Subject: Left hand and forearm for below-elbow wearers

Hello,

Our clinic fits people who lost the left hand below the elbow and can't carry a heavy powered arm all day. We'd like a light pneumatic hand prosthesis with five digits, worn on the forearm. We expect to fit about 20 a year.

The wearer has a belt pack that gives CO2 at 3.5 bar through a 4 x 2.5 mm tube. The first size is for a stump 58 mm across with a rounded end. From there to the straight fingertips it may measure 280 mm at most. Without the belt pack it should weigh no more than 255 g.

It must hold a 0.5 kg drinks bottle in the whole hand, and 0.15 kg between thumb and fingertip. Any fingertip should take 5 N from any side without damage. The wrist must turn at least 80° and nod at least 25° each way, be set with the other hand alone, and then hold 1.5 N m in turn and 2.5 N m in nod. The thumb is also set by hand, both round the palm and away from it, and must hold 0.5 N m in each.

The wearer closes the hand by tensing the forearm, or by a touch from the other hand. It must let go when power is lost or switched off. The electrics run from one 3.7 V cell, draw 0.7 W at most, and last 12 hours with the hand gripping a third of the time. Sweat from the stump must not reach them. Whatever wears out in the digits must be replaceable at our bench.

Your workshop, as we understand it, has a lathe, mills, several kinds of printer, a laser cutter, a sewing bench and a casting corner, with outside firms for moulding, sheet metal, circuit boards and castings.

Kind regards

**Design reasoning**

**What the hand must carry**

The bottle weighs 0.5 × 9.81 = 4.9 N. It hangs by friction, so the grip must press it, and must find its shape without a command for each joint. A 5 N push on a fingertip is harder on the structure: on a finger 89 mm long it puts 0.44 N m on the knuckle. The wrist and thumb loads are given. The 255 g leaves little for actuators, and the 0.7 W little for valves.

**Getting gas force into a finger**

| Choice | Alternatives | Decision |
|---|---|---|
| Actuator | Cylinder and tendon per digit; one inflatable muscle through each digit | Muscle. At the same levers a finger's closing draws 12 × 1.71 + 7 × 1.22 + 6.5 × 0.87 = 35 mm. A cylinder with its rod out exceeds 70 mm before its end caps, and wrist pivot to knuckles is about 70 mm |
| Finger joint | One pin; a link with two pins | Two pins. At 70° of bend, one pin 7 mm under the muscle bends it to a 7 mm radius, less than the tube's diameter. Two pins 8 mm apart give 14 mm |
| Valves | One per digit; one for all | One. It takes 0.6 W, so five would need 3 W |
| Wrist hold | Friction ring; index pin | Pin. Two rings of 6.75 mm mean radius, one on each side, need 370 N at friction 0.5 for 2.5 N m, pressed on plastic for good |

The muscle is a latex tube, 8 x 6 mm, between two woven elastic tapes sewn along both edges. The tape on the back stretches 100 %, the palm-side tape 35 %, so the muscle curls toward the palm. It pushes with 0.35 MPa × 50.3 mm² = 17.6 N. Round a bottle the latex takes 3.7 N, the tapes 2.8 N and sliding 15 % of the rest, which leaves 9.5 N.

**Joints that stop by themselves**

Nothing couples a finger's pins, so the finger wraps whatever it meets. Every joint therefore needs its own stops. Knuckles bend 0 to 98°, middle joints −4 to 70°, end joints −6 to 50°. The thumb bends −2 to 45° and −4 to 70°.

Pins are stainless, 1.2 to 2.5 mm, each pressed into two cheeks and free in the lug between them. With 5 N sideways at the tip, the end joint's bore is the worst: 6 × 5 × 26.4 / (1.2 × 5.4²) = 23 MPa. ABS yields at about 40 MPa, which leaves less than a factor of two in hand.

**Axes: what they need and what they have**

| Axis | Needed | Provided |
|---|---|---|
| Finger knuckle | grip | 9.5 N × 12 mm = 0.11 N m |
| Thumb knuckle | pinch | 9.5 N × 7.2 mm = 0.07 N m, or 1.2 N at the tip |
| Wrist turn, ±90° | 1.5 N m | 3 mm pin at 7.35 mm mean radius: 204 N, about 22 MPa in the neck |
| Wrist nod, ±30° | 2.5 N m | 4 mm pin at 13 mm: 192 N, about 11 MPa in the sector |
| Thumb swing, 0 to 90° | 0.5 N m | ring and ball: 0.64 N m, 0.57 after wear |
| Thumb spread, −25 to 20° | 0.5 N m | ring and ball: 0.59 N m, 0.52 after wear |

The wrist locks are indexing plungers with a rest position. Pulled and given a quarter turn they stay out, so one hand can then move the wrist. The neck's hollow 17.8 mm spigot turns in an 18 mm bore and carries the gas tube on its axis.

The thumb needs only 0.5 N m, so a ring's friction and a ball in a dimple are meant to hold it. On each axis four disc springs press an O-ring with 103 N. The shoulder screw is tightened on its insert, so nobody has to adjust anything.

**Twenty a year, nearly all printed**

Over twenty different plastic shapes at this volume don't repay injection moulds. Filament printing in ABS gives thin curved skins with hinges in them; running bores and seats are drilled afterwards.

| Pieces | Material | Process | What it asks of the shape |
|---|---|---|---|
| Socket, palm, wrist core | ABS | printed standing on one end, drilled | 1.6 to 2 mm walls |
| Wrist neck, knuckle lugs | ABS | printed on the flank, drilled | pull or bending along the layers |
| Digit shells, links | ABS | printed, drilled | room round each lug for the print's tolerance |
| Yoke, cup, hatch, lid, muscle clamp, service plug | ABS | printed; yoke and cup drilled | a side to stand on |
| Grip pads | rubber | cast in printed moulds | 0.8 mm thick, glued on |
| Barbs, plugs | acetal | turned | round throughout |
| Cuff, strap, liners | fabric | cut, sewn or glued | flat patterns |
| Sensor spacer | foam | cut from sheet | flat pattern |
| Lamp window, sensor cover | acrylic | cut from sheet | flat |
| Board | FR4 | etched, soldered | all parts on top |

Pins, screws, inserts, O-rings, disc springs, plungers, valve, cell, sensor, switches, tube fittings, latex tube and elastic tapes are bought.

**Control, gas and wiring across a moving wrist**

A reflective distance sensor in the socket's upper leaf reads the bulge of the forearm muscle. It lies behind the face of a foam pad, so it needs no skin contact, as electrodes would. A touch switch lies under the back of the hand. The three-port valve is normally closed and vents the muscles without current, so the power switch also opens the hand.

Gas goes from the push-in inlet, which takes the belt pack's 4 mm tube, to the valve, rated for 5 bar, then through the neck to a tee. One branch feeds the thumb, the other a manifold for the four fingers. The 4 mm tubes ride on the neck, so the wrist hardly works them: the raised hand only pushes the thumb's 2 mm aside. Thinner 2.5 x 1.6 mm tubes take up the nod in slack loops. The touch lead passes through the neck and lies in a channel under the core's rim.

**Assembly and service**

1. Sew and crimp the muscles; pin each knuckle link to its lug.
2. Cement the lugs into the palm, thread the shells onto the muscles and pin them joint by joint. Glue on the pads.
3. Clamp the muscles' roots, pivot the palm on the neck, connect the fingers' tube and close the hatch.
4. Fit yoke and thumb, then put the neck into the core.
5. Plug tubes and leads onto valve and board outside the core, and slide the lid in.
6. Plug in the sensor and slide the socket on.

Five screws free the socket, and two more the lid with cell, valve and board. With hatch and thumb off, a finger's muscle is freed by the palm's clamp and a set screw in the fingertip; the thumb's by a cross pin and its set screw.

**Check against the brief**

| Target | Verdict |
|---|---|
| 280 mm, stump end to fingertips | Met: 80 + 171 = 251 mm |
| 58 mm stump | Met: 59 mm under the cuff, between sensor pad and lower leaf; the socket narrows only toward the stump's rounded end |
| 255 g | Missed: estimated 67 + 46 + 22 + 67 + 14 + 72 = 288 g, from socket to digits. Thinner walls would cost strength, so we ask the clinic: is some 290 g acceptable? |
| 0.5 kg bottle | To be tested: an estimated 9 N press gives 9 × (0.8 + 0.35) = 10 N of friction against 4.9 N |
| 0.15 kg pinch | To be tested: 1.2 × 0.8 × 2 = 1.9 N against 1.5 N |
| 5 N on a fingertip | To be tested: 23 MPa in the worst bore |
| Wrist travel and one-hand setting | Met: ±90° and ±30° |
| Wrist hold | To be tested in the locked positions, five in turn and three in nod: 22 and 11 MPa stand against some 40 MPa at which ABS yields, but they are averages, and a pin that tilts in its play presses harder at the hole's mouth |
| Thumb hold 0.5 N m | To be tested in the marked positions: the 0.57 and 0.52 N m after wear rest on assumed friction. Missed between them, where the ball's spring takes 12 N off the ring, which alone holds about 0.46 N m new and 0.39 N m worn. At the swing ring's assumed friction of 0.8 and its mean radius of 6.25 mm, stronger disc springs must leave 0.5 / (0.8 × 0.00625) + 12 = 112 N after wear, which makes the thumb stiffer to set. That has no margin, so the friction must be measured before they are chosen |
| Closing by forearm or touch | To be tested on wearers |
| Release without power | Met: the valve vents |
| 0.7 W | To be measured: the controller pulses the valve from the start, to 3.7 V on average. The hand draws 0.6 + 0.07 W at the cell's rated 3.7 V, and 0.6 + 0.02 × 4.2 = 0.68 W from a freshly charged cell. A coil that draws 3 % over its rating uses up the rest; the controller must then pulse it lower, if the valve still pulls in. Without the pulsing, that cell would drive the valve alone with 0.6 × (4.2 / 3.7)² = 0.77 W until it drops to its holding current |
| 12 hours | Met by calculation with a new cell: 500 mAh / (20 + 45/3 mA) = 14 h, the last of them without new grips. The cell must be renewed before it fades to 13 × 35 = 455 mAh |
| Sweat | Board, cell and valve lie behind a closed end wall with a grommet: to be tested. The sensor lies on the stump's side, where sweat would reach it uncovered. So it has a clear cover, 0.8 mm thick, and both are bedded in silicone: the seal and the reading through the cover are to be tested |
| Bench replacement | Provided for muscles, pads and all hinge pins but those of the finger knuckles; to be tried on the first hand. Behind each pin a 1 mm hole admits a punch, because with a blind seat changing a pin would cost its link. At the end joints the seat itself runs out; there, and on the thumb's end link, the pad comes off first. Missed for the finger knuckles: their lugs are cemented into the palm, where the neighbouring fingers bar their pins' way out. The lugs need screws in place of cement, so that each knuckle comes out whole. Where the screws' heads can sit has to be worked out: under the little finger's lug the palm is only some 2.5 mm thick, and a head takes 1.8 mm |

Weak spots I accept:

- Slim joints bear less than 10 N at a fingertip, and the cheeks at the end joints' pins are thin.
- A fully shut muscle has only some 4 N left, so thin objects are held weakly.
- Losing power drops whatever is held. From 3.5 V down, in the cell's last hour, the controller therefore refuses a new grip.
- The plugs of charging port and cell fit no other socket. The cell's has five ways, with its poles on the outer ones, because a three-way plug would also fit the sockets of sensor and touch switch. Those two are alike, and so are several two-way plugs. Leads must be checked before the cell is connected.

The model that follows has none of these changes yet, and its release waits for all of them:

1. Measure the friction of the thumb's O-rings, then choose stronger disc springs.
2. Work out the screws for the knuckle lugs.
3. Get the clinic's answer on weight.

design.py (build123d, millimetres) builds the pieces and their assembly, and ends with product, the parts list, where each made piece names the folder of its shop programs. Its other words: bodies: what moves as one, the first standing still; joins: how the copies of a body hold; joints: a tree, each at 0 in the pose drawn; stops: copies that meet at the end of a range; couples: gears, screws, belts and cables; followers: pushed along until they touch; cables: drawn only; order: each copy with the way it comes from, and how far; show: about six seconds of the product at work; stands: false if it is held, hung or bolted down; mounted: what a wall, door or bench holds; slings: cloth or cord fast to two bodies; yearly: how many are made in a year; spec: the ratings, loads, sizes and flows of such a product; drives: what moves each axis; tools: tool points with their payload. Part 1 of 4:

FILE: design.py
"""A left forearm prosthesis of printed shells on five curved pneumatic muscles."""
import functools
import math
from bisect import bisect
from collections import Counter, namedtuple
from itertools import accumulate

from build123d import *


# The arm's frame: origin in the wrist, x toward the fingers, y toward the little finger, z out of the back of the hand.
ARM_HEIGHT, ARM_SLOPE = 113, 12
ARM = Pos(0, 0, ARM_HEIGHT) * Rot(0, ARM_SLOPE, 0)
GAP = 0.3  # between printed faces that move
EDGE, SHELL_EDGE = 1, 0.6  # the blend where a skin ends: on palm, core and socket, and on the digits


def rows_of(table):
    """Rows (x, half width, bottom, top, widest line, fullness of back, of palm side) of a symmetric skin."""
    return tuple((x, -half, half, z0, z1, n_back, n_palm, mid, 0) for x, half, z0, z1, mid, n_back, n_palm in table)


# ---- muscles: a latex tube between a stretch cloth and a stiff cloth
# The cloths are woven elastic tapes with selvedges, cut to length and sewn along both edges with a lap; neither gives round the tube.
# Along it the stretch cloth gives 100 %. The stiff cloth gives 35 % and then holds, because the pins lie 6.5 to 12 mm under the muscle
TUBE_D, TUBE_BORE, CLOTH, LAP = 8, 6, 0.5, 45  # the lap of each seam, in degrees: 3 mm
MUSCLE_D = TUBE_D + 2 * CLOTH
MUSCLE_WAY = MUSCLE_D + 0.8  # the bore of the shells
MUSCLE_BEND = 22  # radius at a joint, at rest
BULGES, BULGE_LENGTH = {"Index": 2.6, "Ring": 1.6}, 26.4  # the stretch cloth stands up in an even arc through the scallops of these middle joints
MUSCLE_ROOT = 26  # from the knuckle pin back to the barb's flange
MUSCLE_END = 6.5  # from the last pin on to the plug's flange
SPLIT_BASE, SPLIT_MIDDLE = 12, 9  # each tape is one length with no cross seam; it is drawn in a panel for each joint, to move with it
BARB_SPIGOT, PLUG_SPIGOT, BARB_BORE = 7, 6, 1
# Both spigots have a neck and, under the ferrule, a tooth: it leaves 0.55 of a wall that is 0.8 when fully stretched, so the tube can't draw out.
SEAL_NECK, SEAL_D, TOOTH_D, TOOTH_LAND, SEAL_LEAD = 3, 6.2, 6.9, 0.5, 5.4  # the neck's length and diameter, the tooth, the end's diameter
FLANGE, GROOVE, GROOVE_D = 1.5, 2, 5  # the barb's collar
TAIL, TAIL_D, TAIL_BARB = 4.5, 2.1, 2.4  # for soft polyurethane tube 2.5 x 1.6
PLUG_FLANGE, PLUG_NOSE, PLUG_NOSE_D = 1, 5, 4.4
PLUG_PIN, PLUG_GROOVE, PLUG_GROOVE_D = 3.5, 2.15, 2.4  # the set screw's groove runs all round
FERRULE, FERRULE_WALL, FERRULE_LIP = 5, 0.3, 1  # the lip grips the bare tube, the skirt the cloths
ROOT_TUBE = 9
PRESSURE, LATEX_SHEAR, CLOTH_PULL = 0.35, 0.45, 20  # MPa, MPa, and N for the cloths at twice their length
SLIDING = 0.15  # the share of its push that a muscle loses in the shells' bores
STRETCH_OPEN, STRETCH_GRIP = 1, 1.14  # of the tube: vented, when its length and the set of its seams pose the digit; and round a bottle

# ---- double joints: a link with two pins under the muscle
# drop: muscle to pins. Each pin turns between two stops: from "past" degrees beyond straight to "shut". The vented digit rests between them.
# A lug is the middle part of a hinge, which runs on the pin; the cheeks beside it hold the pin.
Joint = namedtuple("Joint", "pitch radius width lug_radius lug_width drop past shut pin")
Pin = namedtuple("Pin", "d length")
KNUCKLE = Joint(8, 3.5, 18, 3, 12, 12, 0, 49, Pin(2.5, 17))
MIDDLE_JOINT = Joint(8, 3.3, 13, 2.3, 7.8, 7, 2, 35, Pin(1.5, 12))
THUMB_JOINT = Joint(8, 3.3, 11.4, 2.3, 6.2, 7.5, 2, 35, Pin(1.5, 10))
END_JOINT = Joint(8, 2, 10.4, 2, 6, 6.5, 3, 25, Pin(1.2, 10))
THUMB_KNUCKLE = Joint(6.5, 3.5, 15.2, 2.5, 9, 7.2, 1, 22.5, Pin(2, 14))
LOZENGES = {MIDDLE_JOINT: 4.4, THUMB_JOINT: 2.9}  # smooth links that close round the shells' lugs, and the height of each one's back
TUCKED = (END_JOINT, THUMB_KNUCKLE)  # links that are lugs themselves, and lie inside the shells
PINS = {KNUCKLE: "Knuckle link pin", MIDDLE_JOINT: "Link pin", THUMB_JOINT: "Short link pin", END_JOINT: "End link pin", THUMB_KNUCKLE: "Thumb link pin"}
POST_PIN, PIN_PLAY = Pin(1.5, 10), 0.05  # a pin is pressed into a seat of its own size in the cheeks, from the far flank, and runs in the lug
KNURL, KNURL_RISE, KNOCK_OUT, LEAD_IN = 1.5, 0.08, 1, 0.3  # a pin's knurled end; the hole for a punch behind it; chamfer of bores and forks
EYE_PLAY, SPOT_FACE = 0.25, 1.2  # the room round a lug's eye; by so much a spot face is wider than its pin
SEAT_RUN_OUT = 1.8  # an end joint's seat runs on past its pin, and out under the pad
# A knuckle is straight when lug and shell butt on the link's horn, which stands inside the shell's mouth, and shut when the lugs' heels meet its web.
HORN_SEAT, HORN_TOP, HORN_WIDTH = 2, 6.6, 10.4  # from a pin on to the butting face; above the pins
HEEL_REACH, HEEL_ANGLE, HEEL_LAND, HEEL_WIDTH = 4.2, 74, 13, 4.5  # from the pin; degrees under the shell's axis, and of its blunt end
LUG_NECK = 0.6  # how far a knuckle lug's neck reaches under its pin
WAIST_R = 7  # the knuckle's link narrows between its pins
# A lozenge is straight when the lugs' faces meet its web, and shut when their throats meet the ends of its floor.
LOZENGE_UNDER, LOZENGE_SHOULDER, LOZENGE_CORNERS, LOZENGE_EDGE = 3.7, 2, (2.5, 3, 10), 2.1  # from the pins; radii at the palm side, shoulder and back
LOZENGE_PLAY = 0.4  # round the eye of a lug, whose underside is printed on supports
THUMB_SKIRT = ((-8, 1.8, 0), (2.6, 1.2, 3), (4.6, -1.6, 0), (4.6, 8, 0), (-8, 8, 0))  # a shell's flank over the thumb's end link, from its pin
THROAT, LUG_REACH, LUG_TOP = 26, 4.8, 4.2  # degrees under the shell's axis; from the pin
# An end link shows only as a band between the shells. It is straight when their ends butt on the band,
# and shut when the spur of each tongue rises against a ledge in the shell's slot.
END_FACE, BAND_TOP, BAND_EDGE = 2.1, 2.6, 1.5  # from a pin to the shell's end; above the pins; the radius of its lower edges
SPUR_REACH, LEDGE_FROM, LEDGE_UNDER = 4.5, 3.4, 0.7  # from a pin to the spur's end and to the ledge; the ledge's underside above the pin
# The thumb's knuckle is a barrel under the cup's rim. It is straight when the shell butts on the cup; it is shut when the step at its rear
# meets a ledge in the cup, and the shell's lip the barrel.
THUMB_LIP, THUMB_LINK_EDGE, THUMB_STEP, CUP_CHIN = 2.6, 2.3, 185, 2.4  # from the second pin; a radius; degrees; behind the first pin
TENON, TENON_PLAY = (9.5, 0.4, 8.4), 0.05  # a knuckle lug's tenon, from its pin: its end, underside and top
# A set screw, run down onto the floor of the plug's groove, stands 1 mm deep in it; backed out, it frees a worn muscle.
ANCHOR_D, ANCHOR, ANCHOR_INSERT, ANCHOR_TOP = 2, 4, 3, 5.8  # the screw's size and length, the insert's length and top
LINK_PAD, LINK_PAD_RISE = 0.8, (-1.8, -0.2)  # a finger link's pad: its thickness, and how high it reaches at its ends and its middle
THUMB_PAD, THUMB_PAD_TILT, THUMB_PAD_SHIFT = (11.4, 7, 3.3), 58, -0.4  # the oval on the thumb link's flank: length, width and corners; turned up from the palm side
PAD, PAD_SUNK, PAD_FAR_EDGE, PAD_TIP_EDGE = 0.8, 0.4, 4, 2.2
BOTH_FLANKS = ("Thumb base shell",)  # whose pad runs up both flanks

# ---- shells: x along the muscle, from above the rear pin. Outlines are corners (x, z, radius), seen from the side.
Shell_ = namedtuple("Shell_", "length rear front rows outline scallops pad")  # scallops: how far they reach, rear and front
SCALLOP, NOSE = 9, 6.5
BASE_REAR = ((-1, -18, 0), (-1, -8.8, 0), (-10, -7.5, 3.5), (-10, 3, 7), (-6.5, 13, 0))
THUMB_SEAM = ((-7, 12, 0), (3.4, -0.5, 7))  # where the thumb's base shell butts on the cup, from above the first pin
SHELLS = {
    "Base shell": Shell_(29.5, KNUCKLE, MIDDLE_JOINT, rows_of((
        (-12, 7.9, -14, 8.6, -2, 2, 3.2), (-3, 8.7, -14.6, 9.5, -2, 2, 3.2), (4, 8.8, -13, 8, -2, 2.2, 3.2),
        (12, 8.2, -10.8, 6.5, -1.5, 2.3, 3), (21, 7.7, -10, 6.1, -1, 2.3, 3), (33, 7.7, -10, 6.1, -1, 2.3, 3))),
        (*BASE_REAR, (16, 13, 0), (25, 4.4, 8), (31, 2.4, 2.5), (30.5, -18, 0)), (None, 22), ((8, -18, 0), (8, -8.2, 2), (24, -6.2, 2), (24, -18, 0))),
    "Little base shell": Shell_(24, KNUCKLE, MIDDLE_JOINT, rows_of((
        (-12, 7.9, -14, 8.2, -2, 2, 3.2), (-3, 8.5, -14.6, 8.7, -2, 2.1, 3.2), (4, 8.3, -13, 7.3, -2, 2.3, 3.2),
        (11, 7.8, -10.8, 6.3, -1.5, 2.3, 3), (18, 7.4, -10, 6.1, -1, 2.3, 3), (28, 7.4, -10, 6.1, -1, 2.3, 3))),
        (*BASE_REAR, (9, 13, 0), (19, 4.2, 8), (25.5, 2.4, 2.5), (25, -18, 0)), (None, 15), ((8, -18, 0), (8, -8.2, 2), (18.5, -6.2, 2), (18.5, -18, 0))),
    "Middle shell": Shell_(16.7, MIDDLE_JOINT, END_JOINT, rows_of((
        (-3, 7.3, -9.8, 5.9, -0.5, 2.2, 3), (8, 7.4, -9.6, 5.9, -0.5, 2.2, 3.1), (21, 6.8, -8.5, 5.8, -0.5, 2.2, 4.5))),
        ((1.2, -14, 0), (0.6, 3.2, 3), (6, 4.4, 5), (10, 9, 0), (13, 9, 0), (16.7 + END_FACE, 3.4, 2), (16.7 + END_FACE, -14, 0)), (8.5, 14.5),
        ((5.4, -14, 0), (5.4, -6, 0), (1.9, -2.6, 2), (2.4, 1.2, 2), (17.2, 2, 4), (18, -14, 0))),
    "Tip shell": Shell_(18.4, END_JOINT, None, rows_of((
        (-3, 6.7, -8.8, 5.7, -0.8, 2.2, 4.8), (3, 6.8, -8.7, 5.9, -0.8, 2.2, 4.1), (8, 6.6, -8.2, 5.7, -1.1, 2.2, 3.4), (18.4, 5.4, -6.2, 2.2, -1.8, 2.2, 2.5))),
        ((-END_FACE, -14, 0), (-END_FACE, 2.4, 3), (1.5, 9, 0), (24, 9, 0), (24, -14, 0)), (None, None),
        ((-1.2, -14, 0), (-1.2, 0.4, 3.5), (9, 0.8, 10), (16.2, -2.4, 2), (16.2, -14, 0))),
    "Little tip shell": Shell_(29.5, MIDDLE_JOINT, None, rows_of((
        (-2, 7.1, -10, 6, -1, 2.2, 3), (8, 6.9, -9.4, 5.8, -1, 2.2, 2.9), (17, 5.8, -7.4, 4.1, -1, 2.2, 2.6), (29.5, 4.4, -4.9, 3.1, -0.7, 2.2, 2.4))),
        ((1.2, -14, 0), (0.6, 3, 3), (3, 9, 0), (34, 9, 0), (34, -14, 0)), (None, None),
        ((5.4, -14, 0), (5.4, -4.4, 2), (26.8, -1.8, 1), (26.8, -14, 0))),
    "Thumb base shell": Shell_(18.5, THUMB_KNUCKLE, THUMB_JOINT, rows_of((
        (-12, 9, -11.5, 7.2, -3, 2.1, 3.6), (-1, 9, -11.5, 6.7, -3, 2.1, 3.6), (7, 8.5, -10.5, 6.4, -3.3, 2.1, 3.2), (24, 7.6, -10.2, 6, -3.5, 2.1, 3))),
        ((-THUMB_LIP, -14, 0), *((x - THUMB_SEAM[1][0] - THUMB_LIP, z, r) for x, z, r in reversed(THUMB_SEAM)), (19, 12, 0), (19.5, -14, 0)),
        (0, 13.5), ((-0.6, -14, 0), (-0.6, -8.6, 3), (14.4, -8, 2.5), (14.4, -14, 0))),
    "Thumb tip shell": Shell_(25.5, THUMB_JOINT, None, rows_of((
        (-2, 7.8, -10.2, 6, -3.5, 2.1, 3), (7, 7.7, -10.3, 6, -3.5, 2.1, 3), (13, 6.9, -10.2, 4.2, -3.8, 2.1, 3), (25.5, 4.2, -8.6, -1, -4.7, 2.1, 2.6))),
        ((-0.2, -14, 0), (-0.2, 10, 0), (30, 10, 0), (30, -14, 0)), (None, None),
        ((4.5, -14, 0), (4.5, -8, 1), (16, -7.4, 10), (23.5, -5.4, 1), (23.5, -14, 0))),
}
FLARE = (4, 6.2, 6.3, 0.4)  # the base shells' mouth: where it starts, half width, half height, middle
MOUTH_ROOM = rows_of(((-4, 8.8, -14, 9.8, -2, 2, 3.2),))[0]  # a straightened finger's mouth slips under the palm's hood

# ---- fingers: first pin, slope of the muscle's root, then each shell with the bend that its vented muscle gives the joint before it
KNUCKLE_REST = 28
FINGERS = {
    "index": ((79, -29, -10.3), -6, (("Base shell", KNUCKLE_REST), ("Middle shell", 0), ("Tip shell", 0))),
    "middle": ((82.5, -10.5, -9), 1.5, (("Base shell", KNUCKLE_REST), ("Middle shell", 2), ("Tip shell", 0))),
    "ring": ((81.5, 8, -8.5), 0, (("Base shell", KNUCKLE_REST), ("Middle shell", 14), ("Tip shell", 0))),
    "little": ((75.5, 26.5, -12.5), 5, (("Little base shell", KNUCKLE_REST), ("Little tip shell", 42))),
}
THUMB_SHELLS = (("Thumb base shell", 0), ("Thumb tip shell", 0))
LINKS = {KNUCKLE: "Knuckle link", MIDDLE_JOINT: "Link", THUMB_JOINT: "Thumb end link", END_JOINT: "End link", THUMB_KNUCKLE: "Thumb link"}

# ---- thumb base: a gimbal; the yoke swings about x, the cup spreads about y
GIMBAL = Pos(51, -22, -30.8) * Rot(0, 20, 0)
THUMB_ROOT = Pos(8.1, 2.5, -14.1) * Rot(0, 44.3, 0) * Rot(200, 0, 0)
POST_SET, POST_BEND, POST_D, POST_FROM, POST_TO, POST_BARB = 8.3, 30, 12.2, 4.5, 24, 11.5
POST_STEP = (11.6, 2)  # the collar at the post's mouth
POST_SHIFT, POST_EASE = Vector(0, 2, 3.5), 16  # the post stands beside the thumb's axis; the muscle eases over to it in this length
POST = THUMB_ROOT * Pos(-POST_SET, 0, 0) * Pos(POST_SHIFT) * Rot(0, -POST_BEND, 0)
BOWL_R, BOWL_WALL, BOWL_MOUTH, BOWL_RIM, BOWL_FLAT, BOWL_DISC = 15, 2, (-0.05, -0.76, 0.65), 1.5, 13, (24.6, 3.4)
FUNNEL_AIM, FUNNEL_SLOPE, FUNNEL_LENGTH = (1, 0, -2.4), 23, 22  # the bowl runs out in a cone toward this point of the thumb
CUP_HUMP = (12.4, 12, 3)  # over the knuckle, in the bowl's floor: diameter, width and edge
CUP_THROAT = ((-12, 1.8, 2.6), (4, 0, -0.2))  # the muscle's way through the cone, in the thumb's frame
CROSS_AT, CROSS_MEMBER, CROSS_SLOPE = (-3, 3.8, -2.1), (5.2, 4.4, 1.2), -20  # from the post to the rim: width, height and corners
WINDOW_REAR, WINDOW_TOP, WINDOW_FAR = -18.5, 12.6, 23.5
SWING_STOPS, SPREAD_STOPS = (0, 45, 90), (-25, 0, 20)
YOKE_HUB, YOKE_HUB_DEPTH, YOKE_ARM, YOKE_HALF = 11, 3.5, 3.7, 7.5
CUP_HUB, HUB_END = (8, 3), 0.2  # the cup's hub runs in the yoke, as the yoke's does in the palm; room at their ends
CUP_WAY = 3.6  # the cup comes in so far beside its place, so that its hub passes the ball
SWING_BALL, SWING_AT, SWING_KEY, SWING_KEY_AT = 12.5, 60, 9.6, 77  # radius and angle from the top, of the ball and of the stop key
SPREAD_RADIUS, SPREAD_BALL_AT, SPREAD_KEY_AT = 8.2, 135, -20
KEY_WIDTH, KEY, KEY_ARC = 2.4, 2.2, 24  # the stop keys
# Each axis is held by an O-ring and a ball in its dimple: swing 0.64 N m, spread 0.59 N m. Four disc springs in series press the ring, with 103 N
# under a shoulder screw that is tightened on its insert, so nothing is adjusted; 0.125 of set and wear leave 90 N, and 0.57 and 0.52 N m.
# The thumb is set by its base shell with some 20 N, which press its knuckle's bores with 15 MPa.
SWING_RING, SPREAD_RING, CORD, CORD_ROOM = YOKE_HUB, 21, 1.5, 1.15
PLUNGER_D, PLUNGER, PLUNGER_BALL, BALL_STROKE, DIMPLE = 5, 6, 3.5, 0.8, 0.5
PLUNGER_SEAT, PLUNGER_COLLAR = PLUNGER_D + 0.1, (6, 0.8)  # the collar sets the plunger's depth
SHOULDER_D, SHOULDER, SHOULDER_HEAD, SHOULDER_THREAD = 4, 5, (6, 1.5), (3, 4)
WASHER, DISC, DISCS = (8, 4.3, 0.5), (8, 4.2, 0.3), 4  # outside, inside and thickness
DISC_FREE, DISC_FITTED = 0.55, 0.375  # the height of a disc spring
PIVOT_GRIP = SHOULDER - DISCS * DISC_FITTED - WASHER[2]  # from the shoulder's seat to the washer

# ---- palm: rows (x, thumb side, far side, bottom, top, fullness of back, of palm side, widest line, ball of the thumb)
BALL_Y, BALL_WIDTH = -27, 19
PALM = ((2, -23, 21, -17, 14.5, 2.2, 2.4, -4, 0), (10, -28.5, 26, -19, 16.5, 2.2, 2.6, -5, 2), (20, -33, 30, -20, 17.5, 2.2, 2.8, -7, 11),
        (32, -37, 33, -20, 17, 2.3, 3, -9, 19), (50, -39, 35, -18, 18, 2.4, 3.2, -9, 18), (63, -39, 36, -16, 19, 2.5, 3.5, -7, 14),
        (71, -39, 36, -15, 19, 2.7, 3.8, -4, 8.5), (79, -39, 36, -14.5, 17.3, 3, 4, -2, 0.5), (91, -39, 36, -14, 11, 3.1, 4, -2, 0))
PALM_WALL = 1.6
PALM_REAR = ((-5, -25, 0), (6, -25, 0), (3, -6, 20), (9, 22, 0), (-5, 22, 0))  # what is cut from the collar, seen from the side
KNUCKLE_LINE = ((78, -45), (79.5, -29), (82, -10), (81.5, 8), (77.5, 26), (73, 42))  # the palm's front edge, seen from above
KNUCKLE_LEAN, KNUCKLE_WALL, HOOD, HOOD_ROOM = 0.27, 8, 4, ((60, 4, 0), (100, -10, 0), (100, 30, 0), (60, 30, 0))
PATCH_AT, PATCH_SHIFT = (47, 52), (1, 4.5)  # the touch patch on the back: x and turn of its switch, and from there to its middle
PATCH, PATCH_DEPTH = (30, 20, 6), 0.7  # length, width and corners
TOUCH, TOUCH_DEPTH, TOUCH_ROOM = (14, 10, 2), 2.1, 1.5  # the touch switch lies under the patch, behind 0.9 to 1.4 of wall
HATCH = ((19, 1, 2), (19, 45, 0), (63, 45, 0), (63, 18, 0), (69, 10, 0), (69, -12, 3), (45, -12, 0), (45, 1, 0))
HATCH_TOP, HATCH_SEAT, HATCH_SCREWS = -11, -13, ((27.5, 17), (64.5, -1.2))
HATCH_WALL, HATCH_RIB, HATCH_RIB_X, HATCH_POST = 2.2, 3, (42.5, 54), (42.5, 17)
CLAMP_TOP, CLAMP_THICK, CLAMP_SEAT, CLAMP_SCREWS = -4, 3.5, -6, ((52.5, -19.8), (50.5, 17))
SEAT, HUNG, WEB = (8, 12, 6), ("middle", "ring"), 3  # length, width and height of a muscle's seat; the inner two hang on webs
THUMB_WALL, THUMB_BOSS = 5.5, (10, 6.5)  # the wall in which the yoke swings, and the boss behind it for the pivot's insert
MANIFOLD_AT, MANIFOLD, MANIFOLD_EAR = (32.5, -1.2, 3.8), (5, 24), (5.5, 1.1, 2.5)  # diameter and length; the ear's reach, underside and top
MANIFOLD_PORTS = (((0, -12, 0), (0, -1, 0)), ((2, -9.2, 0), (1, 0, 0)), ((2, 9.2, 0), (1, 0, 0)), ((0, 12, 0), (0, 1, 0)))  # root and way of each finger's tail
MANIFOLD_INLET, MANIFOLD_TAIL = ((0, 5, -2), (0, 0, -1)), 3.5
TAPPING, PILOT, CLEAR, COUNTERBORE, BOSS = (6.5, 9.5), 1.7, 2.4, 4.8, 6  # 2.2 tapping screws: their lengths, holes and boss

# ---- wrist: the neck turns in the core, and the palm nods on the neck
SPIGOT_D, SPIGOT_BORE, SPIGOT_END, NECK_FLANGE = 17.8, 9, -27.5, (24, 2)
BEARING_D, BULKHEAD, BULKHEAD_WALL = 18, -10.5, 2.5  # the core's drilled bore
# An O-ring at each end of the spigot, and one on each face of the barrel, take up the play and keep the hand where it is put while a lock is parked.
SPIGOT_RING, SPIGOT_RINGS_X, NOD_RING, RING_GROOVE = 15.5, (-12.5, -25), 12, 2.1
TURN_STOPS, TURN_GROOVE, TURN_LOCK_X, TURN_LOCK_AT = (-90, -45, 0, 45, 90), -21.2, -16.5, -25
KEEPER_SEAT, KEEPER = -15, 8  # the M3 screw that keeps the neck in
NOD_X, NOD_STOPS, NOD_RADIUS, NOD_LOCK_AT, SECTOR = 11, (-30, 0, 30), 13, 8, (9, 6)  # the index sector's width and thickness
NOD_LEDGES = (((12.5, 17), (11, 30)), ((8, 13), (-30, -13)))  # x and z of the palm's ledges, on which the sector stops
NECK_HALF, BARREL_R, CHEEK = 10, 9, 4
NOD_PIN, NOD_PIN_SEAT, NOD_BORE = (4, 30), -13, 4.1  # a shoulder screw, and the y where its shoulder is tightened on its nut
NUT, NUT_PLAY, NUT_BOSS = (5.5, 2.4), 0.2, (10, 4.3)  # the M3 nut slides into a slot behind the near cheek, from the palm's open collar
# Indexing plungers with a rest position: pulled and given a quarter turn they stay out, so the wearer's one hand is free to set the wrist.
# Their hardened pins bend with 150 MPa at 1.5 N m in turn, and with 210 MPa under 100 N on the palm, which presses the sector with 27 MPa.
Lock = namedtuple("Lock", "d length pin stroke head knob")
TURN_PLUNGER, NOD_PLUNGER = Lock(6, 10, 3, 3.5, 8, 10), Lock(8, 18, 4, 5, 10, 12)
NECK = rows_of(((-10, 12.6, -12.6, 12.8, 0, 2, 2), (-7, 14.6, -14.6, 15.2, 0, 2, 2), (-4.5, 15.3, -13, 16.2, 1, 2.1, 2), (-2.5, 15, -9.4, 15.6, 2.5, 2.1, 2.1),
                (-0.6, 13.2, -8.6, 13.2, 2.5, 2.1, 2.2), (0.8, 10, -8.4, 9.6, 1, 2.3, 2.4), (4, 9.6, -8.4, 8.6, 0, 2.8, 2.8), (9, 9.2, -8.2, 8.2, 0, 4, 4)))
# The crest carries the tee, and runs down into the palm's notch: rows (x, thumb side, far side, top).
CREST = tuple((x, y0, y1, 4, top, 2.6, 2, 7, 0) for x, y0, y1, top in (
    (-6, -8, 6, 14), (-4, -8, 6.5, 16.6), (-2, -7.2, 5, 17.6), (0, -5.7, 2.1, 17.2), (3, -5.5, 1.9, 15.6), (7, -5.5, 1.9, 12.4), (11, -5, 1.5, 8.4)))
LOCK_GAP, LOCK_PLAY, LOCK_BLADE, LOCK_KNOB = 0.4, 0.1, 2, 4

# ---- socket and core
SOCKET = rows_of(((x, half, z0, z1, (z0 + z1) / 2, 2, 2) for x, half, z0, z1 in (
    (-172, 33, -30.5, 35.5), (-145, 33, -30.5, 35.5), (-120, 33, -30.5, 35.5), (-106, 32, -28, 35.2), (-93, 31, -25.5, 34), (-77, 29.5, -23.5, 31.5),
    (-62, 28, -22, 28.5), (-48, 27, -21.5, 26), (-33, 26, -21.5, 25), (-16, 25, -21.5, 24), (0, 23.5, -19.5, 22.5))))
SOCKET_WALL, CORE_PLAY, CORE_WALL = 2, 0.2, 1.6
# The core doesn't widen toward the rear, so that the finished hand slides into the socket from the front, and out again after five screws.
CORE = rows_of((x, 21.7, -17.3, 20.6, 1.4, 2, full) for x, full in ((-80, 2.5), (-58, 2.5), (-36, 2.5), (-18, 2.2), (-2, 2)))
SOCKET_REAR = ((-180, 45, 0), (-168, 38, 0), (-160, 21, 10), (-119, 20, 28), (-93, -1, 13), (-100, -15, 9), (-122, -19, 20),
               (-152, -19, 8), (-164, -35, 0), (-180, -35, 0))
SOCKET_FRONT = ((5, 30, 0), (-11, 30, 0), (-5.5, 12, 10), (-12, 3.5, 9), (-19, 2, 3), (-21.5, -2.8, 2), (-37, -6, 8), (-43, -12, 3),
                (-40, -16, 3), (-24, -18.2, 30), (-3.5, -17.5, 0), (-3.5, -30, 0), (5, -30, 0))
SOCKET_KEEL = ((0, 10), (-10, 11.8), (-22, 12.2), (-27, 13), (-38, 16), (-41, 18))  # half width of the lower tongue
SOCKET_NOTCH = ((0, -17, 0), (-13, -10.5, 8), (-23, -2, 3), (-23, 5, 3), (-14, 12, 8), (0, 17, 0))  # seen from above
CORE_REAR, CORE_FRONT, LID = -72, -4.5, 1.6
CORE_SEAM = (-25.5, 0.6, 0.3)  # the fine line round the core: its middle, width and depth
END_WALL = (-80, -78.6)  # closes the stump's room, so that sweat and washing water don't reach the core
Seat = namedtuple("Seat", "x turn sunk core")  # how deep the head and the core's skin lie
SOCKET_SCREWS = (Seat(-17.7, 37, 0.3, 3.6), Seat(-45.5, 61, 2, 5.5),
                 Seat(-17.7, 143, 0.3, 3.6), Seat(-45.5, 119, 2, 5.5), Seat(-45.5, -90, 1, 4.3))
SOCKET_SCREW, SOCKET_HEAD, LAND = 8, (3.8, 1.2), 7.5  # M2, countersunk; the lands on which the core lies
PLUG_AT, PLUG = (-45, 9), (7, 4.2)  # a blanking plug
BUTTON_AT, BUTTON_D, BUTTON_CAP = (-43.5, -51), 5, 7
SWITCH_AT, SWITCH_BODY, SWITCH_SLOT, SWITCH_KNOB = (-52.5, -45), (8.6, 3.6, 3.5), (15, 4), 3.4
LAMP_AT, LAMP_WINDOW, LAMP_TWIST = (-37, -37), (9, 4, 1), -55
INLET_AT, INLET_D = (-30.5, -150), 6
CHARGE_AT, CHARGE_PORT = (-60, -90), (7, 4, 8.4, 0.8)  # diameter and depth of the magnetic charging port, and of its flange
SILENCER_AT, SILENCER, TROUGH = (-11.5, 3.5, 20.7), (5.5, 12), (-21, -13, 8, 18.2)  # the trough's rear end, sides and floor
SILENCER_SEAMS = ((-4.2, 0.6, 0.5), (-0.3, 1.6, 0.25), (3.7, 0.6, 0.5))  # middle, width and depth
# The tee stands on the neck's crest and the elbow hangs beside it on its two tubes, so that the outer tubes turn with the hand;
TEE_AT, ELBOW_AT, NIPPLE_AT = (-1.8, 1, 19.4), (-2, -16.5, 20), (11.5, -3.2, 16.3)
TEE_STEM, SMALL_BARB = (2.5, 5), (1.6, 4)  # the stem that is glued in the crest, and its barb for 2 x 1.2 tube
TEE_LEGS = (Vector(NIPPLE_AT) - Vector(TEE_AT), Vector(ELBOW_AT) - Vector(TEE_AT))
ELBOW_LEGS = (-TEE_LEGS[1], Vector(0.05, -0.15, -1))
NIPPLE_SLOPE, NIPPLE_YAW, CONNECTOR_R, CONNECTOR_LEG = 18, -12, 2.1, 3.2
# The nipple is glued on a post of the neck, so that the short outer tubes never bend; when the wrist nods it moves freely in the palm's notch.
PALM_NOTCH = ((0, -6, 0), (22.5, -6, 2.5), (22.5, -0.4, 2.5), (13, 2.4, 0), (0, 2.4, 0))
REDUCER_AT, REDUCER_SLOPE = (12, -20, -4), 25  # the thumb's reducer hangs on its tube, near the nod's axis
LEAD_HOLE = (-7, 2, 5.2)  # x, z and diameter, in the neck's flank: it passes the touch lead's plug
# From that hole the lead is bedded with silicone in a channel, so that it passes under the core's rim at every turn of the wrist.
LEAD_CHANNEL = (3.6, 13, 30)  # its width, its floor from the axis, and its slope
LID_SCREWS = ((-7, 15), (13.8, -9.6))
SHELF = (-36, 18, -3, -1)  # front end, half width, underside, top
BOARD, BOARD_R, BOARD_AT, BOARD_HOLES, BOARD_HOLE = (32, 26, 1), 1.5, (-55.5, -5, 4), ((-12.5, 9.5), (12.5, -9.5)), 2.4
SENSOR_SOCKET_Y, LID_WINDOW = -4, (7, 5)  # at the board's rear edge, and its window in the lid
BOARD_SOCKETS = {"valve": (-5.5, 9.5), "charge": (1.5, 9.5), "cell": (9.6, 9.5), "touch": (12.5, -1.5),
                 "switch": (-6.2, -9.6), "button": (0, -9.6), "lamp": (6.2, -9.6)}
CHARGE_WAYS, CELL_WAYS = 4, 5  # JST SH, 1 mm pitch: these two leads fit no other socket, and no narrower plug spans their poles on the outer ways
CELL, CELL_AT, FENCE = (40, 17, 8), (-51.8, 1), (1.2, 3)
VALVE, VALVE_AT, VALVE_SCREWS, VALVE_PORTS = (22, 7.2, 11), (-60, 13.4), (-7, 7), (2.3, 5.5, 8.7)  # its outlet, supply and exhaust
# The sensor lies in a pocket of the upper leaf, 1.8 behind the face of a broad foam pad: 10 N from the cuff press the skin with 13 kPa.
SENSOR_X, SENSOR, SENSOR_FLOOR, SPACER_WINDOW = -135, (14, 9, 2), 34.3, (15, 10)
SENSOR_COVER = (14, 9, 0.8)  # a clear pane on the sensor's face; both are bedded with silicone, all round, against sweat
LEAD_GROOVE = (3.2, 1)  # the sensor's lead is bedded in the leaf with silicone
SEAL_Z, LEAD_SEAL = 25.2, (5.2, 7, 1)  # where it passes the end wall; the hole, the seal's flange and its thickness

# ---- cuff: outlines are corners (x, turn about the arm, radius)
CUFF_AXIS, SOCKET_R, TONGUE_SLOPE = 2.5, 33, 9
Wrap = namedtuple("Wrap", "radius thick outline")
WRAPS = {
    "Cuff": Wrap(SOCKET_R, 1.5, ((-155, -50, 4), (-151, -10, 40), (-163, 37, 60), (-179.5, 70, 18), (-179.5, 110, 18), (-168, 140, 60), (-163, 190, 60),
                                 (-166, 250, 60), (-164, 290, 4), (-113, 290, 4), (-113, 225, 60), (-118, 160, 60), (-114, 90, 60),
                                 (-118.5, 20, 60), (-118, -21, 40), (-113.5, -50, 4))),
    "Cuff strap": Wrap(SOCKET_R + 1.5, 1, ((-164, 37, 1), (-157, 14, 40), (-151.5, -10, 40), (-157, -55, 30), (-168, -80, 8), (-168, -110, 8),
                                            (-162, -150, 6), (-116, -150, 6), (-112, -90, 40), (-111, -50, 30), (-116.5, -21, 40), (-118, 16, 1))),
    "Cuff binding": Wrap(SOCKET_R + 1.5, 1, ((-165.5, 39.5, 1), (-181, 69, 19), (-181, 111, 19), (-169, 140, 1), (-165, 138, 1),
                                              (-176.5, 108, 15), (-176.5, 72, 15), (-162, 42, 1))),
    "Cuff tab": Wrap(SOCKET_R + 2.5, 1, ((-134, -56, 5), (-134, -95, 5), (-114, -95, 3), (-114, -62, 3))),
    "Cuff tongue": Wrap(SOCKET_R - 0.4, 1, ((-112, -36, 0), (-108.5, -36, 1), (-96, -60, 15), (-96, -120, 15), (-108.5, -144, 1), (-112, -144, 0))),
    "Sensor spacer": Wrap(SOCKET_R - SOCKET_WALL - 3, 3, ((-153, 66, 4), (-153, 114, 4), (-121, 114, 4), (-121, 66, 4))),
    "Near liner": Wrap(SOCKET_R - SOCKET_WALL - 1, 1, ((-150, -65, 5), (-150, 65, 5), (-120, 65, 5), (-120, -65, 5))),
    "Far liner": Wrap(SOCKET_R - SOCKET_WALL - 1, 1, ((-160, 115, 5), (-160, 245, 5), (-120, 245, 5), (-120, 115, 5))),
    "Hook tape": Wrap(SOCKET_R + 2.5, 1, ((-155, -135, 1), (-155, -205, 6), (-125, -205, 6), (-125, -135, 1))),
    "Loop tape": Wrap(SOCKET_R + 1.5, 1, ((-156, -154, 2), (-156, -225, 2), (-124, -225, 2), (-124, -154, 2))),
}


# ======================================================================== shapes that several pieces use
def section(row):
    """The outline across X of one row, in an upper and a lower half."""
    edges = []
    for side in (1, -1):
        fine = [skin_point(row, side * k * 180 / 400) for k in range(401)]
        run = [0, *accumulate((b - a).length for a, b in zip(fine, fine[1:]))]
        spots = [(bisect(run, s := run[-1] * k / 12) - 1, s) for k in range(1, 12)]
        points = [fine[0], *(fine[i] + (fine[i + 1] - fine[i]) * ((s - run[i]) / (run[i + 1] - run[i])) for i, s in spots), fine[-1]]
        ways = [Vector(0, 0, way * side * run[-1] / 12) for way in (1, -1)]
        edges.append(Edge.make_spline(points, ways, parameters=list(range(13)), scale=False))
    return Wire(edges)


def skin_point(row, turn):
    """A point of a row's outline: turn 0 on the thumb side, 90 on the back, -90 on the palm side."""
    x, y0, y1, z0, z1, n_back, n_palm, mid, ball = row
    cos, sin = (round(f(math.radians(turn)), 12) for f in (math.cos, math.sin))
    power = 2 / (n_back if sin > 0 else n_palm)
    y = (y0 + y1) / 2 - (y1 - y0) / 2 * math.copysign(abs(cos) ** power, cos)
    high = z1 - mid if sin > 0 else z0 - mid - ball * math.exp(-((y - BALL_Y) / BALL_WIDTH) ** 2)
    return Vector(x, y, mid + high * abs(sin) ** power)


def blend(rows, stations, at):
    """The row at a station, on curves that pass through the rows and never overshoot them."""
    rates = [[(v - u) / (t - s) for u, v in zip(a, b)] for a, b, s, t in zip(rows, rows[1:], stations, stations[1:])]
    slopes = [rates[0], *([2 * p * q / (p + q) if p * q > 0 else 0 for p, q in zip(a, b)] for a, b in zip(rates, rates[1:])), rates[-1]]
    k = min(max(bisect(stations, at) - 1, 0), len(rows) - 2)
    h = stations[k + 1] - stations[k]
    t = (at - stations[k]) / h
    return tuple((1 + 2 * t) * (1 - t) ** 2 * a + t * (1 - t) ** 2 * h * p + t * t * (3 - 2 * t) * b + t * t * (t - 1) * h * q
                 for a, b, p, q in zip(rows[k], rows[k + 1], slopes[k], slopes[k + 1]))


def inset(rows, wall):
    """The rows of the face that lies a wall's thickness inside."""
    near = [(rows[max(k - 1, 0)], rows[min(k + 1, len(rows) - 1)]) for k in range(len(rows))]
    return [(r[0], *(r[i] + wall * math.hypot(1, (b[i] - a[i]) / (b[0] - a[0])) * (1 if i % 2 else -1) for i in range(1, 5)), *r[5:])
            for r, (a, b) in zip(rows, near)]


@functools.cache
def body(rows, wall=0.0, nose=0.0):
    """A smooth solid along X through rows; with wall, the room inside; nose closes the far end with a dome of that depth."""
    rows = inset(rows, wall)
    if nose:
        dome = []
        for f in (1, 0.97, 0.93, 0.87, 0.8, 0.7, 0.6, 0.5, 0.4, 0.3, 0.2, 0.12):
            x, y0, y1, z0, z1, n_back, n_palm, mid, ball = blend(rows, [r[0] for r in rows], rows[-1][0] - nose + (nose - wall) * math.sqrt(1 - f * f))
            dome.append((x, y0 * f, y1 * f, mid + (z0 - mid) * f, mid + (z1 - mid) * f, n_back, n_palm, mid, ball))
        rows = rows[:-1] + dome
    stations = [0, *accumulate(math.hypot(b[0] - a[0], max(abs(v - u) for u, v in zip(a[1:5], b[1:5]))) for a, b in zip(rows, rows[1:]))]
    return Solid.make_loft([section(blend(rows, stations, stations[-1] * k / 19)) for k in range(20)])


def rim_of(piece):
    """The edges at which a lofted skin ends."""
    skin_edges = Counter(edge for face in piece.faces().filter_by(GeomType.BSPLINE) for edge in face.edges())
    return [edge for edge, faces in skin_edges.items() if faces == 1]


def on_skin(rows, x, turn, wall=0.0):
    """A place on a lofted skin, z pointing outward and x along the arm."""
    rows = inset(rows, wall)
    spot = lambda x, turn: skin_point(blend(rows, [r[0] for r in rows], x), turn)
    along, around = spot(x + 0.5, turn) - spot(x - 0.5, turn), spot(x, turn + 0.5) - spot(x, turn - 0.5)
    return Location(Plane(spot(x, turn), x_dir=along, z_dir=along.cross(around)))


def outline(corners):
    """A flat face through corners (x, y, radius)."""
    points, edges, ends = [Vector(c[0], c[1]) for c in corners], [], []
    for k, corner in enumerate(corners):
        here, radius = points[k], corner[2]
        back, on = (points[k - 1] - here).normalized(), (points[(k + 1) % len(points)] - here).normalized()
        half = math.acos(back.dot(on)) / 2
        reach = radius / math.tan(half)
        ends.append((here + back * reach, here + on * reach))
        if k:
            edges.append(Edge.make_line(ends[-2][1], ends[-1][0]))
        if radius:
            edges.append(Edge.make_three_point_arc(ends[-1][0], here + (back + on).normalized() * radius * (1 / math.sin(half) - 1), ends[-1][1]))
    return Face(Wire([*edges, Edge.make_line(ends[-1][1], ends[0][0])]))


def across(corners, y0=-50, y1=50):
    """An outline in x and z, drawn out from y0 to y1."""
    return Solid.extrude(Plane.XZ.offset(-y0) * outline(corners), (0, y1 - y0, 0))


def upright(corners, z0, z1):
    """An outline in x and y, drawn out from z0 to z1."""
    return Solid.extrude(Plane.XY.offset(z0) * outline(corners), (0, 0, z1 - z0))


def block(x0, x1, y0, y1, z0, z1):
    return Solid.make_box(x1 - x0, y1 - y0, z1 - z0, Plane.XY.shift_origin((x0, y0, 0)).offset(z0))


def rod(d, a, b):
    """A cylinder from a to b."""
    way = Vector(b) - Vector(a)
    return Solid.make_cylinder(d / 2, way.length, Plane(a, z_dir=way))


def bore(d, z0, z1):
    return rod(d, (0, 0, z0), (0, 0, z1))


def oval(length, width, z0, z1):
    return Solid.extrude(Face(Wire(Edge.make_ellipse(length / 2, width / 2, Plane.XY.offset(z0)))), (0, 0, z1 - z0))


def arc_slot(d, radius, start, end, z0, z1):
    """The way of a peg round the z axis, from one angle to another."""
    with BuildPart() as slot:
        with BuildSketch(Plane.XY.offset(z0)):
            SlotArc(Edge.make_circle(radius, start_angle=start, end_angle=end), d)
        extrude(amount=z1 - z0)
    return slot.part


def turned(profile):
    """A profile (x, radius) revolved about X."""
    with BuildPart() as piece:
        with BuildSketch():
            Polygon(*profile, align=None)
        revolve(axis=Axis.X)
    return piece.part


ALONG_X, ALONG_Y, FLIP = Rot(0, 90, 0), Rot(-90, 0, 0), Rot(180, 0, 0)  # turn a piece's z that way


# ======================================================================== where things lie
def digit(root, shells):
    """For each joint of a digit: the joint, its link's frame and the frame of the shell beyond it."""
    frames = []
    for name, bend in shells:
        joint = SHELLS[name].rear
        link = root * Pos(0, 0, -joint.drop) * Rot(0, bend / 2, 0)
        shell = link * Pos(joint.pitch, 0, 0) * Rot(0, bend / 2, 0) * Pos(0, 0, joint.drop)
        frames.append((joint, link, shell))
        root = shell * Pos(SHELLS[name].length, 0, 0)
    return frames


def far_side(shell):
    """Turns y to the flank of a digit from which its pins go in."""
    return Rot(180 * ("Thumb" in shell), 0, 0)


def corner(joint, bend):
    """From above a pin to where the muscle's two straights meet."""
    half = math.radians(bend / 2)
    return joint.pitch / 2 / math.cos(half) + joint.drop * math.tan(half)


def panel(joint, bend, before, after):
    return before + corner(joint, bend), bend, corner(joint, bend) + after


ROOTS = {name: Pos(pin) * Rot(0, slope, 0) * Pos(0, 0, KNUCKLE.drop) for name, (pin, slope, _) in FINGERS.items()}
DIGITS = {name: (ROOTS[name], shells) for name, (_, _, shells) in FINGERS.items()} | {"thumb": (GIMBAL * THUMB_ROOT, THUMB_SHELLS)}
FRAMES = {name: digit(*d) for name, d in DIGITS.items()}
BARBS = {name: root * Pos(-MUSCLE_ROOT, 0, 0) for name, root in ROOTS.items()} | {"thumb": GIMBAL * POST * Pos(-POST_BARB, 0, 0)}
PLUGS = {name: FRAMES[name][-1][2] * Pos(MUSCLE_END, 0, 0) * far_side(shells[-1][0]) for name, (_, shells) in DIGITS.items()}
BASE_REST = {name: SHELLS[name].length - SPLIT_BASE for name in ("Base shell", "Little base shell", "Thumb base shell")}

PANELS = {  # straight before the bend, bend, straight after it
    "Knuckle": panel(KNUCKLE, KNUCKLE_REST, MUSCLE_ROOT - FERRULE_LIP, SPLIT_BASE),
    **{name.title(): panel(MIDDLE_JOINT, FINGERS[name][2][1][1], BASE_REST["Base shell"], SPLIT_MIDDLE) for name in ("index", "middle", "ring")},
    "Little": panel(MIDDLE_JOINT, FINGERS["little"][2][1][1], BASE_REST["Little base shell"], MUSCLE_END - FERRULE_LIP),
    "End": panel(END_JOINT, 0, SHELLS["Middle shell"].length - SPLIT_MIDDLE, MUSCLE_END - FERRULE_LIP),
    "Post": (POST_BARB - FERRULE_LIP, POST_BEND, POST_SET + THUMB_KNUCKLE.pitch + SPLIT_BASE - POST_SHIFT.Z * math.tan(math.radians(POST_BEND / 2))),
    "Thumb": panel(THUMB_JOINT, 0, BASE_REST["Thumb base shell"], MUSCLE_END - FERRULE_LIP),
}
SLEEVES = {name: ("Knuckle", name.title(), "End") for name in FINGERS} | {"thumb": ("Post", "Thumb")}
ROOT_PANELS, END_PANELS = ("Knuckle", "Post"), ("End", "Little", "Thumb")
SCREW_SEATS = [on_skin(SOCKET, seat.x, seat.turn) for seat in SOCKET_SCREWS]
INSERT_SEATS = [place * Pos(0, 0, -seat.core) for place, seat in zip(SCREW_SEATS, SOCKET_SCREWS)]
BUTTON, SWITCH, CHARGE, INLET = (on_skin(CORE, *at) for at in (BUTTON_AT, SWITCH_AT, CHARGE_AT, INLET_AT))
LAMP = on_skin(CORE, *LAMP_AT) * Rot(0, 0, LAMP_TWIST)
SERVICE = on_skin(SOCKET, *PLUG_AT) * Rot(0, 0, 90)
SEAL = Pos(END_WALL[0], 0, SEAL_Z) * ALONG_X
TURN_LOCK = Pos(TURN_LOCK_X, 0, 0) * Rot(TURN_LOCK_AT, 0, 0) * ALONG_Y * Pos(0, 0, SPIGOT_D / 2 + LOCK_GAP)
NIPPLE, REDUCER = Pos(NIPPLE_AT) * Rot(0, 0, NIPPLE_YAW) * Rot(0, NIPPLE_SLOPE, 0), Pos(REDUCER_AT) * Rot(0, REDUCER_SLOPE, 0)
LEAD_WAY = Pos(LEAD_HOLE[0], 0, LEAD_HOLE[1]) * Rot(0, LEAD_CHANNEL[2], 0)
KEEPER_PLACE = Pos(TURN_GROOVE, 0, KEEPER_SEAT) * Rot(180, 0, 0)
BARREL_FACES = [Pos(NOD_X, 0, 0) * Rot(turn, 0, 0) * Pos(0, 0, NECK_HALF) for turn in (-90, 90)]
NOD_FACE = BARREL_FACES[0] * Rot(0, 0, NOD_LOCK_AT)
NOD_LOCK = NOD_FACE * Pos(NOD_RADIUS, 0, LOCK_GAP)
NOD_SCREW = Pos(NOD_X, NOD_PIN_SEAT, 0) * ALONG_Y
TOUCH_SEAT = on_skin(PALM, *PATCH_AT) * Pos(0, 0, -TOUCH_DEPTH)
YOKE_FACE = WINDOW_REAR + GAP
SWING_SCREW = Pos(YOKE_FACE - YOKE_HUB_DEPTH - HUB_END, 0, 0) * ALONG_X  # in the gimbal's frame, at the shoulder's seat
SPREAD_FACE = Pos(0, BOWL_FLAT, 0) * ALONG_Y
SPREAD_SCREW = SPREAD_FACE * Pos(0, 0, CUP_HUB[1])
SWING_PLUNGER = Rot(SWING_AT, 0, 0) * Pos(YOKE_FACE, 0, SWING_BALL) * ALONG_X
SPREAD_PLUNGER = Rot(0, SPREAD_BALL_AT, 0) * Pos(0, BOWL_FLAT + GAP, SPREAD_RADIUS) * ALONG_Y
SWING_KEYWAY = Rot(SWING_KEY_AT + 180, 0, 0) * ALONG_X
SPREAD_KEYWAY = Rot(0, SPREAD_KEY_AT - 90, 0) * SPREAD_FACE
BALL_HEIGHT = PLUNGER_BALL / 2 - GAP - DIMPLE  # of its centre inside the plunger's nose
GROOVE_X = -FLANGE - GROOVE / 2  # in a barb's frame
BARB_PIN = Pos(GROOVE_X, 0, (GROOVE_D + POST_PIN.d) / 2)


# ======================================================================== digits
def link_room(joint, way, half=9.7):
    """What a link sweeps at a shell's rear (way 1) or front (way -1), about the pin under the origin."""
    r, z = joint.radius + GAP, -joint.drop
    if joint == KNUCKLE:
        corners = ((-20, r, 0), (r, r, r - 0.1), (r, -12, 0), (-20, -12, 0))
    elif joint in LOZENGES:
        r += 0.5  # for its lower corner, as it shuts
        rise = (LOZENGES[joint] - LOZENGE_SHOULDER) / (joint.radius + joint.pitch / 2)
        corners = ((r - 12, LOZENGE_SHOULDER + 0.2 + 12 * rise, 0), (r, LOZENGE_SHOULDER + 0.2, 3), (r, -r * math.tan(math.radians(THROAT)), 0),
                   (*polar(12, -THROAT), 0), (r - 12, -12, 0))
    else:  # a slot between the shell's cheeks; the thumb's has a floor, an end joint's a ledge
        r, half = joint.lug_radius + GAP, (joint.lug_width + GAP) / 2
        if joint == THUMB_KNUCKLE:
            return Solid.extrude(Plane.YZ.offset(way * r) * outline(((-half, z - r, 1), (half, z - r, 1), (half, 0, 0), (-half, 0, 0))), (-way * 12, 0, 0))
        end = math.hypot(SPUR_REACH, joint.lug_radius) + GAP
        corners = ((-12, joint.drop, 0), (LEDGE_FROM, joint.drop, 0), (LEDGE_FROM, LEDGE_UNDER, 0), (end, LEDGE_UNDER, 0), (end, -5, 0), (-12, -5, 0))
    side = [(way * x, z + high, radius) for x, high, radius in corners]
    if joint == THUMB_JOINT:  # the shells' flanks reach down over the ends of this narrow link
        skirts = across([(way * x, z + high, radius) for x, high, radius in THUMB_SKIRT])
        return across(side, -half, half) - (skirts - block(-20, 20, -joint.width / 2 - GAP, joint.width / 2 + GAP, -20, 5))
    return across(side, -half, half)


def horn_room(way):
    """A slot between a base shell's skirts, for the knuckle's horn, lug and muscle; its end is the seat on which the horn bears."""
    half = KNUCKLE.lug_width / 2 + 0.4
    return block(*sorted((-way * 20, -way * HORN_SEAT)), -half, half, -KNUCKLE.drop, FLARE[3])


def polar(radius, turn):
    return radius * math.cos(math.radians(turn)), radius * math.sin(math.radians(turn))


def at_heels(corners, play=0.0):
    """An outline in x and z, drawn out over each of a knuckle lug's two heels."""
    outer = KNUCKLE.lug_width / 2 - LEAD_IN
    return [across(corners, side * (outer - HEEL_WIDTH - play), side * (outer + play)) for side in (1, -1)]


def lug(joint, way):
    """The tongue that runs on a pin between the link's cheeks; a knuckle's has two heels."""
    r, z = joint.lug_radius, -joint.drop
    if joint == KNUCKLE:
        root, end, top = joint.radius + GAP, joint.radius + 2, joint.radius + 1
        neck = ((0.5, -LUG_NECK), (root, -LUG_NECK), (end, 1), (end, top), (0.5, top))
    else:
        throat = polar(LUG_REACH, -THROAT)
        neck = ((0, 0), throat, (throat[0], LUG_TOP), (-r, LUG_TOP), (-r, 0.6))
    with BuildPart() as tongue:
        with BuildSketch(Plane.XZ):
            with Locations((0, z)):
                Circle(r)
        extrude(amount=joint.lug_width / 2, both=True)
        chamfer(tongue.edges().filter_by(GeomType.CIRCLE), LEAD_IN)
        add(across([(way * x, z + high, 0) for x, high in neck], -joint.lug_width / 2, joint.lug_width / 2))
        if joint == KNUCKLE:
            back = HEEL_ANGLE + HEEL_LAND + math.degrees(math.acos((r - 0.05) / HEEL_REACH))
            heel = ((0, 0), polar(HEEL_REACH, -HEEL_ANGLE), polar(HEEL_REACH, -HEEL_ANGLE - HEEL_LAND), polar(r - 0.05, -back))
            add(at_heels([(-way * x, z + high, 0) for x, high in heel]))
    return tongue.part


def lead_in(d, size=LEAD_IN):
    """The chamfer of a bore that opens upward at the origin."""
    return Pos(0, 0, -size) * Solid.make_cone(d / 2, d / 2 + size + 0.1, size + 0.1)


def make_knuckle_lug():
    """A knuckle's lug, with the horn's seat and the tenon that is cemented into the palm; origin above its pin."""
    half, z, seat = KNUCKLE.lug_width / 2, -KNUCKLE.drop, HORN_SEAT
    with BuildPart() as piece:
        add(tenon())
        chamfer(piece.faces().sort_by(Axis.X)[0].edges(), LEAD_IN)
        add(lug(KNUCKLE, -1) & block(-KNUCKLE.radius - 0.2, 10, -10, 10, -20, 0))
        add(across(((-1, z + 1.5, 0), (seat, z + KNUCKLE.radius + GAP, 0), (seat, z + TENON[2], 0), (-1, z + TENON[2], 0)), -half, half))
        add([pin_hole(KNUCKLE), rod(MUSCLE_WAY + 0.4, (-16, 0, 0), (12, 0, 0))], mode=Mode.SUBTRACT)
    return piece.part


def tenon(play=0.0):
    """The tenon of a knuckle's lug; with play, its mortise, which runs out past the pin."""
    (end, under, top), half, z = TENON, KNUCKLE.lug_width / 2 + play, -KNUCKLE.drop
    return block(-end, 6 if play else -0.5, -half, half, z + under - play, z + top + play)


def pin_foot(joint):
    """Where a joint's pins end, across it."""
    return joint.width / 2 - joint.pin.length


def pin_seat(joint):
    """A pin's seat in two cheeks, about the y axis, with a punch's hole behind the pin. An end joint's seat itself opens under the pad."""
    d, deep = joint.pin.d, joint.pin.length + SEAT_RUN_OUT * (joint == END_JOINT)
    mouth = bore(d + SPOT_FACE, 0, 5) if joint in TUCKED else bore(d, 0, 1)
    return Pos(0, joint.width / 2, 0) * ALONG_Y * (bore(d, -deep, 0) + lead_in(d) + mouth + bore(KNOCK_OUT, -deep - 5, -1))


def running_bore(joint):
    """A pin's bore in a lug, about the y axis."""
    half, d = joint.lug_width / 2, joint.pin.d + PIN_PLAY
    with BuildPart() as hole:
        add(bore(d, -half - GAP, half + GAP))
        add([Rot(turn, 0, 0) * Pos(0, 0, half) * lead_in(d) for turn in (0, 180)])
    return ALONG_Y * hole.part


def pin_hole(joint):
    """The hole for the pin under the origin, in a shell."""
    if joint in TUCKED:
        return Pos(0, 0, -joint.drop) * Rot(180 * (joint == THUMB_KNUCKLE), 0, 0) * pin_seat(joint)
    return Pos(0, 0, -joint.drop) * running_bore(joint)


def pad_room(name):
    """Where a pad lies: on the palm side, and up the flank that faces the thumb."""
    corners = SHELLS[name].pad
    x0, x1 = min(c[0] for c in corners) - 0.2, max(c[0] for c in corners) + 0.2
    if name in BOTH_FLANKS:
        return across(corners)
    front_edge = PAD_FAR_EDGE if SHELLS[name].front else PAD_TIP_EDGE
    rear_edge = END_JOINT.lug_width / 2 if SHELLS[name].rear == END_JOINT else PAD_FAR_EDGE  # a fingertip's pad ends at its slot
    return across(corners) & upright(((x0, -15, 0), (x1, -15, 0), (x1, front_edge, 3), (x0, rear_edge, 3)), -20, 20)


def skin(name, wall=0.0):
    return body(SHELLS[name].rows, wall, 0 if SHELLS[name].front else NOSE)


def shell_ends(name):
    """The place, joint and way of each of a shell's hinges."""
    size = SHELLS[name]
    return [(Pos(), size.rear, 1)] + [(Pos(size.length, 0, 0), size.front, -1)] * bool(size.front)


@functools.cache
def make_shell(name):
    """A finger's or the thumb's shell: threaded on the muscle, hinged on the palm side, scalloped on the back."""
    size = SHELLS[name]
    with BuildPart() as shell:
        add(skin(name))
        add(across(size.outline), mode=Mode.INTERSECT)
        fillet(rim_of(shell.part), SHELL_EDGE)
        add(pad_room(name) - skin(name, PAD_SUNK), mode=Mode.SUBTRACT)
        for place, joint, way in shell_ends(name):
            add(place * link_room(joint, way), mode=Mode.SUBTRACT)
            if joint == KNUCKLE:
                add(horn_room(way), mode=Mode.SUBTRACT)
            if joint not in TUCKED:
                add(place * lug(joint, way))
            add(place * pin_hole(joint), mode=Mode.SUBTRACT)
        add(rod(MUSCLE_WAY, (-15, 0, 0), (size.length + 10 if size.front else MUSCLE_END + PLUG_FLANGE, 0, 0)), mode=Mode.SUBTRACT)
        for reach, way in zip(size.scallops, (-1, 1)):
            if reach is not None:
                with BuildSketch(Plane.XY.offset(1)):
                    with Locations((reach + way * 15, 0)):
                        SlotOverall(30, SCALLOP)
                extrude(amount=12, mode=Mode.SUBTRACT)
        if size.rear == KNUCKLE:
            start, half, high, middle = FLARE
            with BuildSketch(Plane.YZ.offset(start)):
                Ellipse(MUSCLE_WAY / 2 - 0.3, MUSCLE_WAY / 2 - 0.2)
            with BuildSketch(Plane.YZ.offset(size.rows[0][0])):
                with Locations((0, middle)):
                    Ellipse(half, high)
            loft(mode=Mode.SUBTRACT)
        if not size.front:  # the plug's nose and its set screw
            add(rod(PLUG_NOSE_D + 0.3, (0, 0, 0), (MUSCLE_END + PLUG_FLANGE + PLUG_NOSE + 0.2, 0, 0)), mode=Mode.SUBTRACT)
            anchor = far_side(name) * Pos(MUSCLE_END + PLUG_PIN, ANCHOR_TOP, 0) * ALONG_Y
            add(anchor * (insert_hole(ANCHOR_D, ANCHOR_INSERT, ANCHOR_TOP) + bore(ANCHOR_D + 1, 0, 6)), mode=Mode.SUBTRACT)
    return shell.part


@functools.cache
def make_pad(name):
    """The rubber grip pad of a shell."""
    with BuildPart() as pad:
        add(skin(name, PAD_SUNK - PAD))
        add(pad_room(name), mode=Mode.INTERSECT)
        add(skin(name, PAD_SUNK), mode=Mode.SUBTRACT)
        add([place * link_room(joint, way) for place, joint, way in shell_ends(name)], mode=Mode.SUBTRACT)
    return pad.part


def both_ends(joint):
    """A link's two pins, each with -x pointing out of the link."""
    return Pos(), Pos(joint.pitch, 0, 0) * Rot(0, 0, 180)


def muscle_room(joint):
    """The trough in a link's back."""
    return rod(MUSCLE_D + 0.2, (-8, 0, joint.drop), (16, 0, joint.drop))
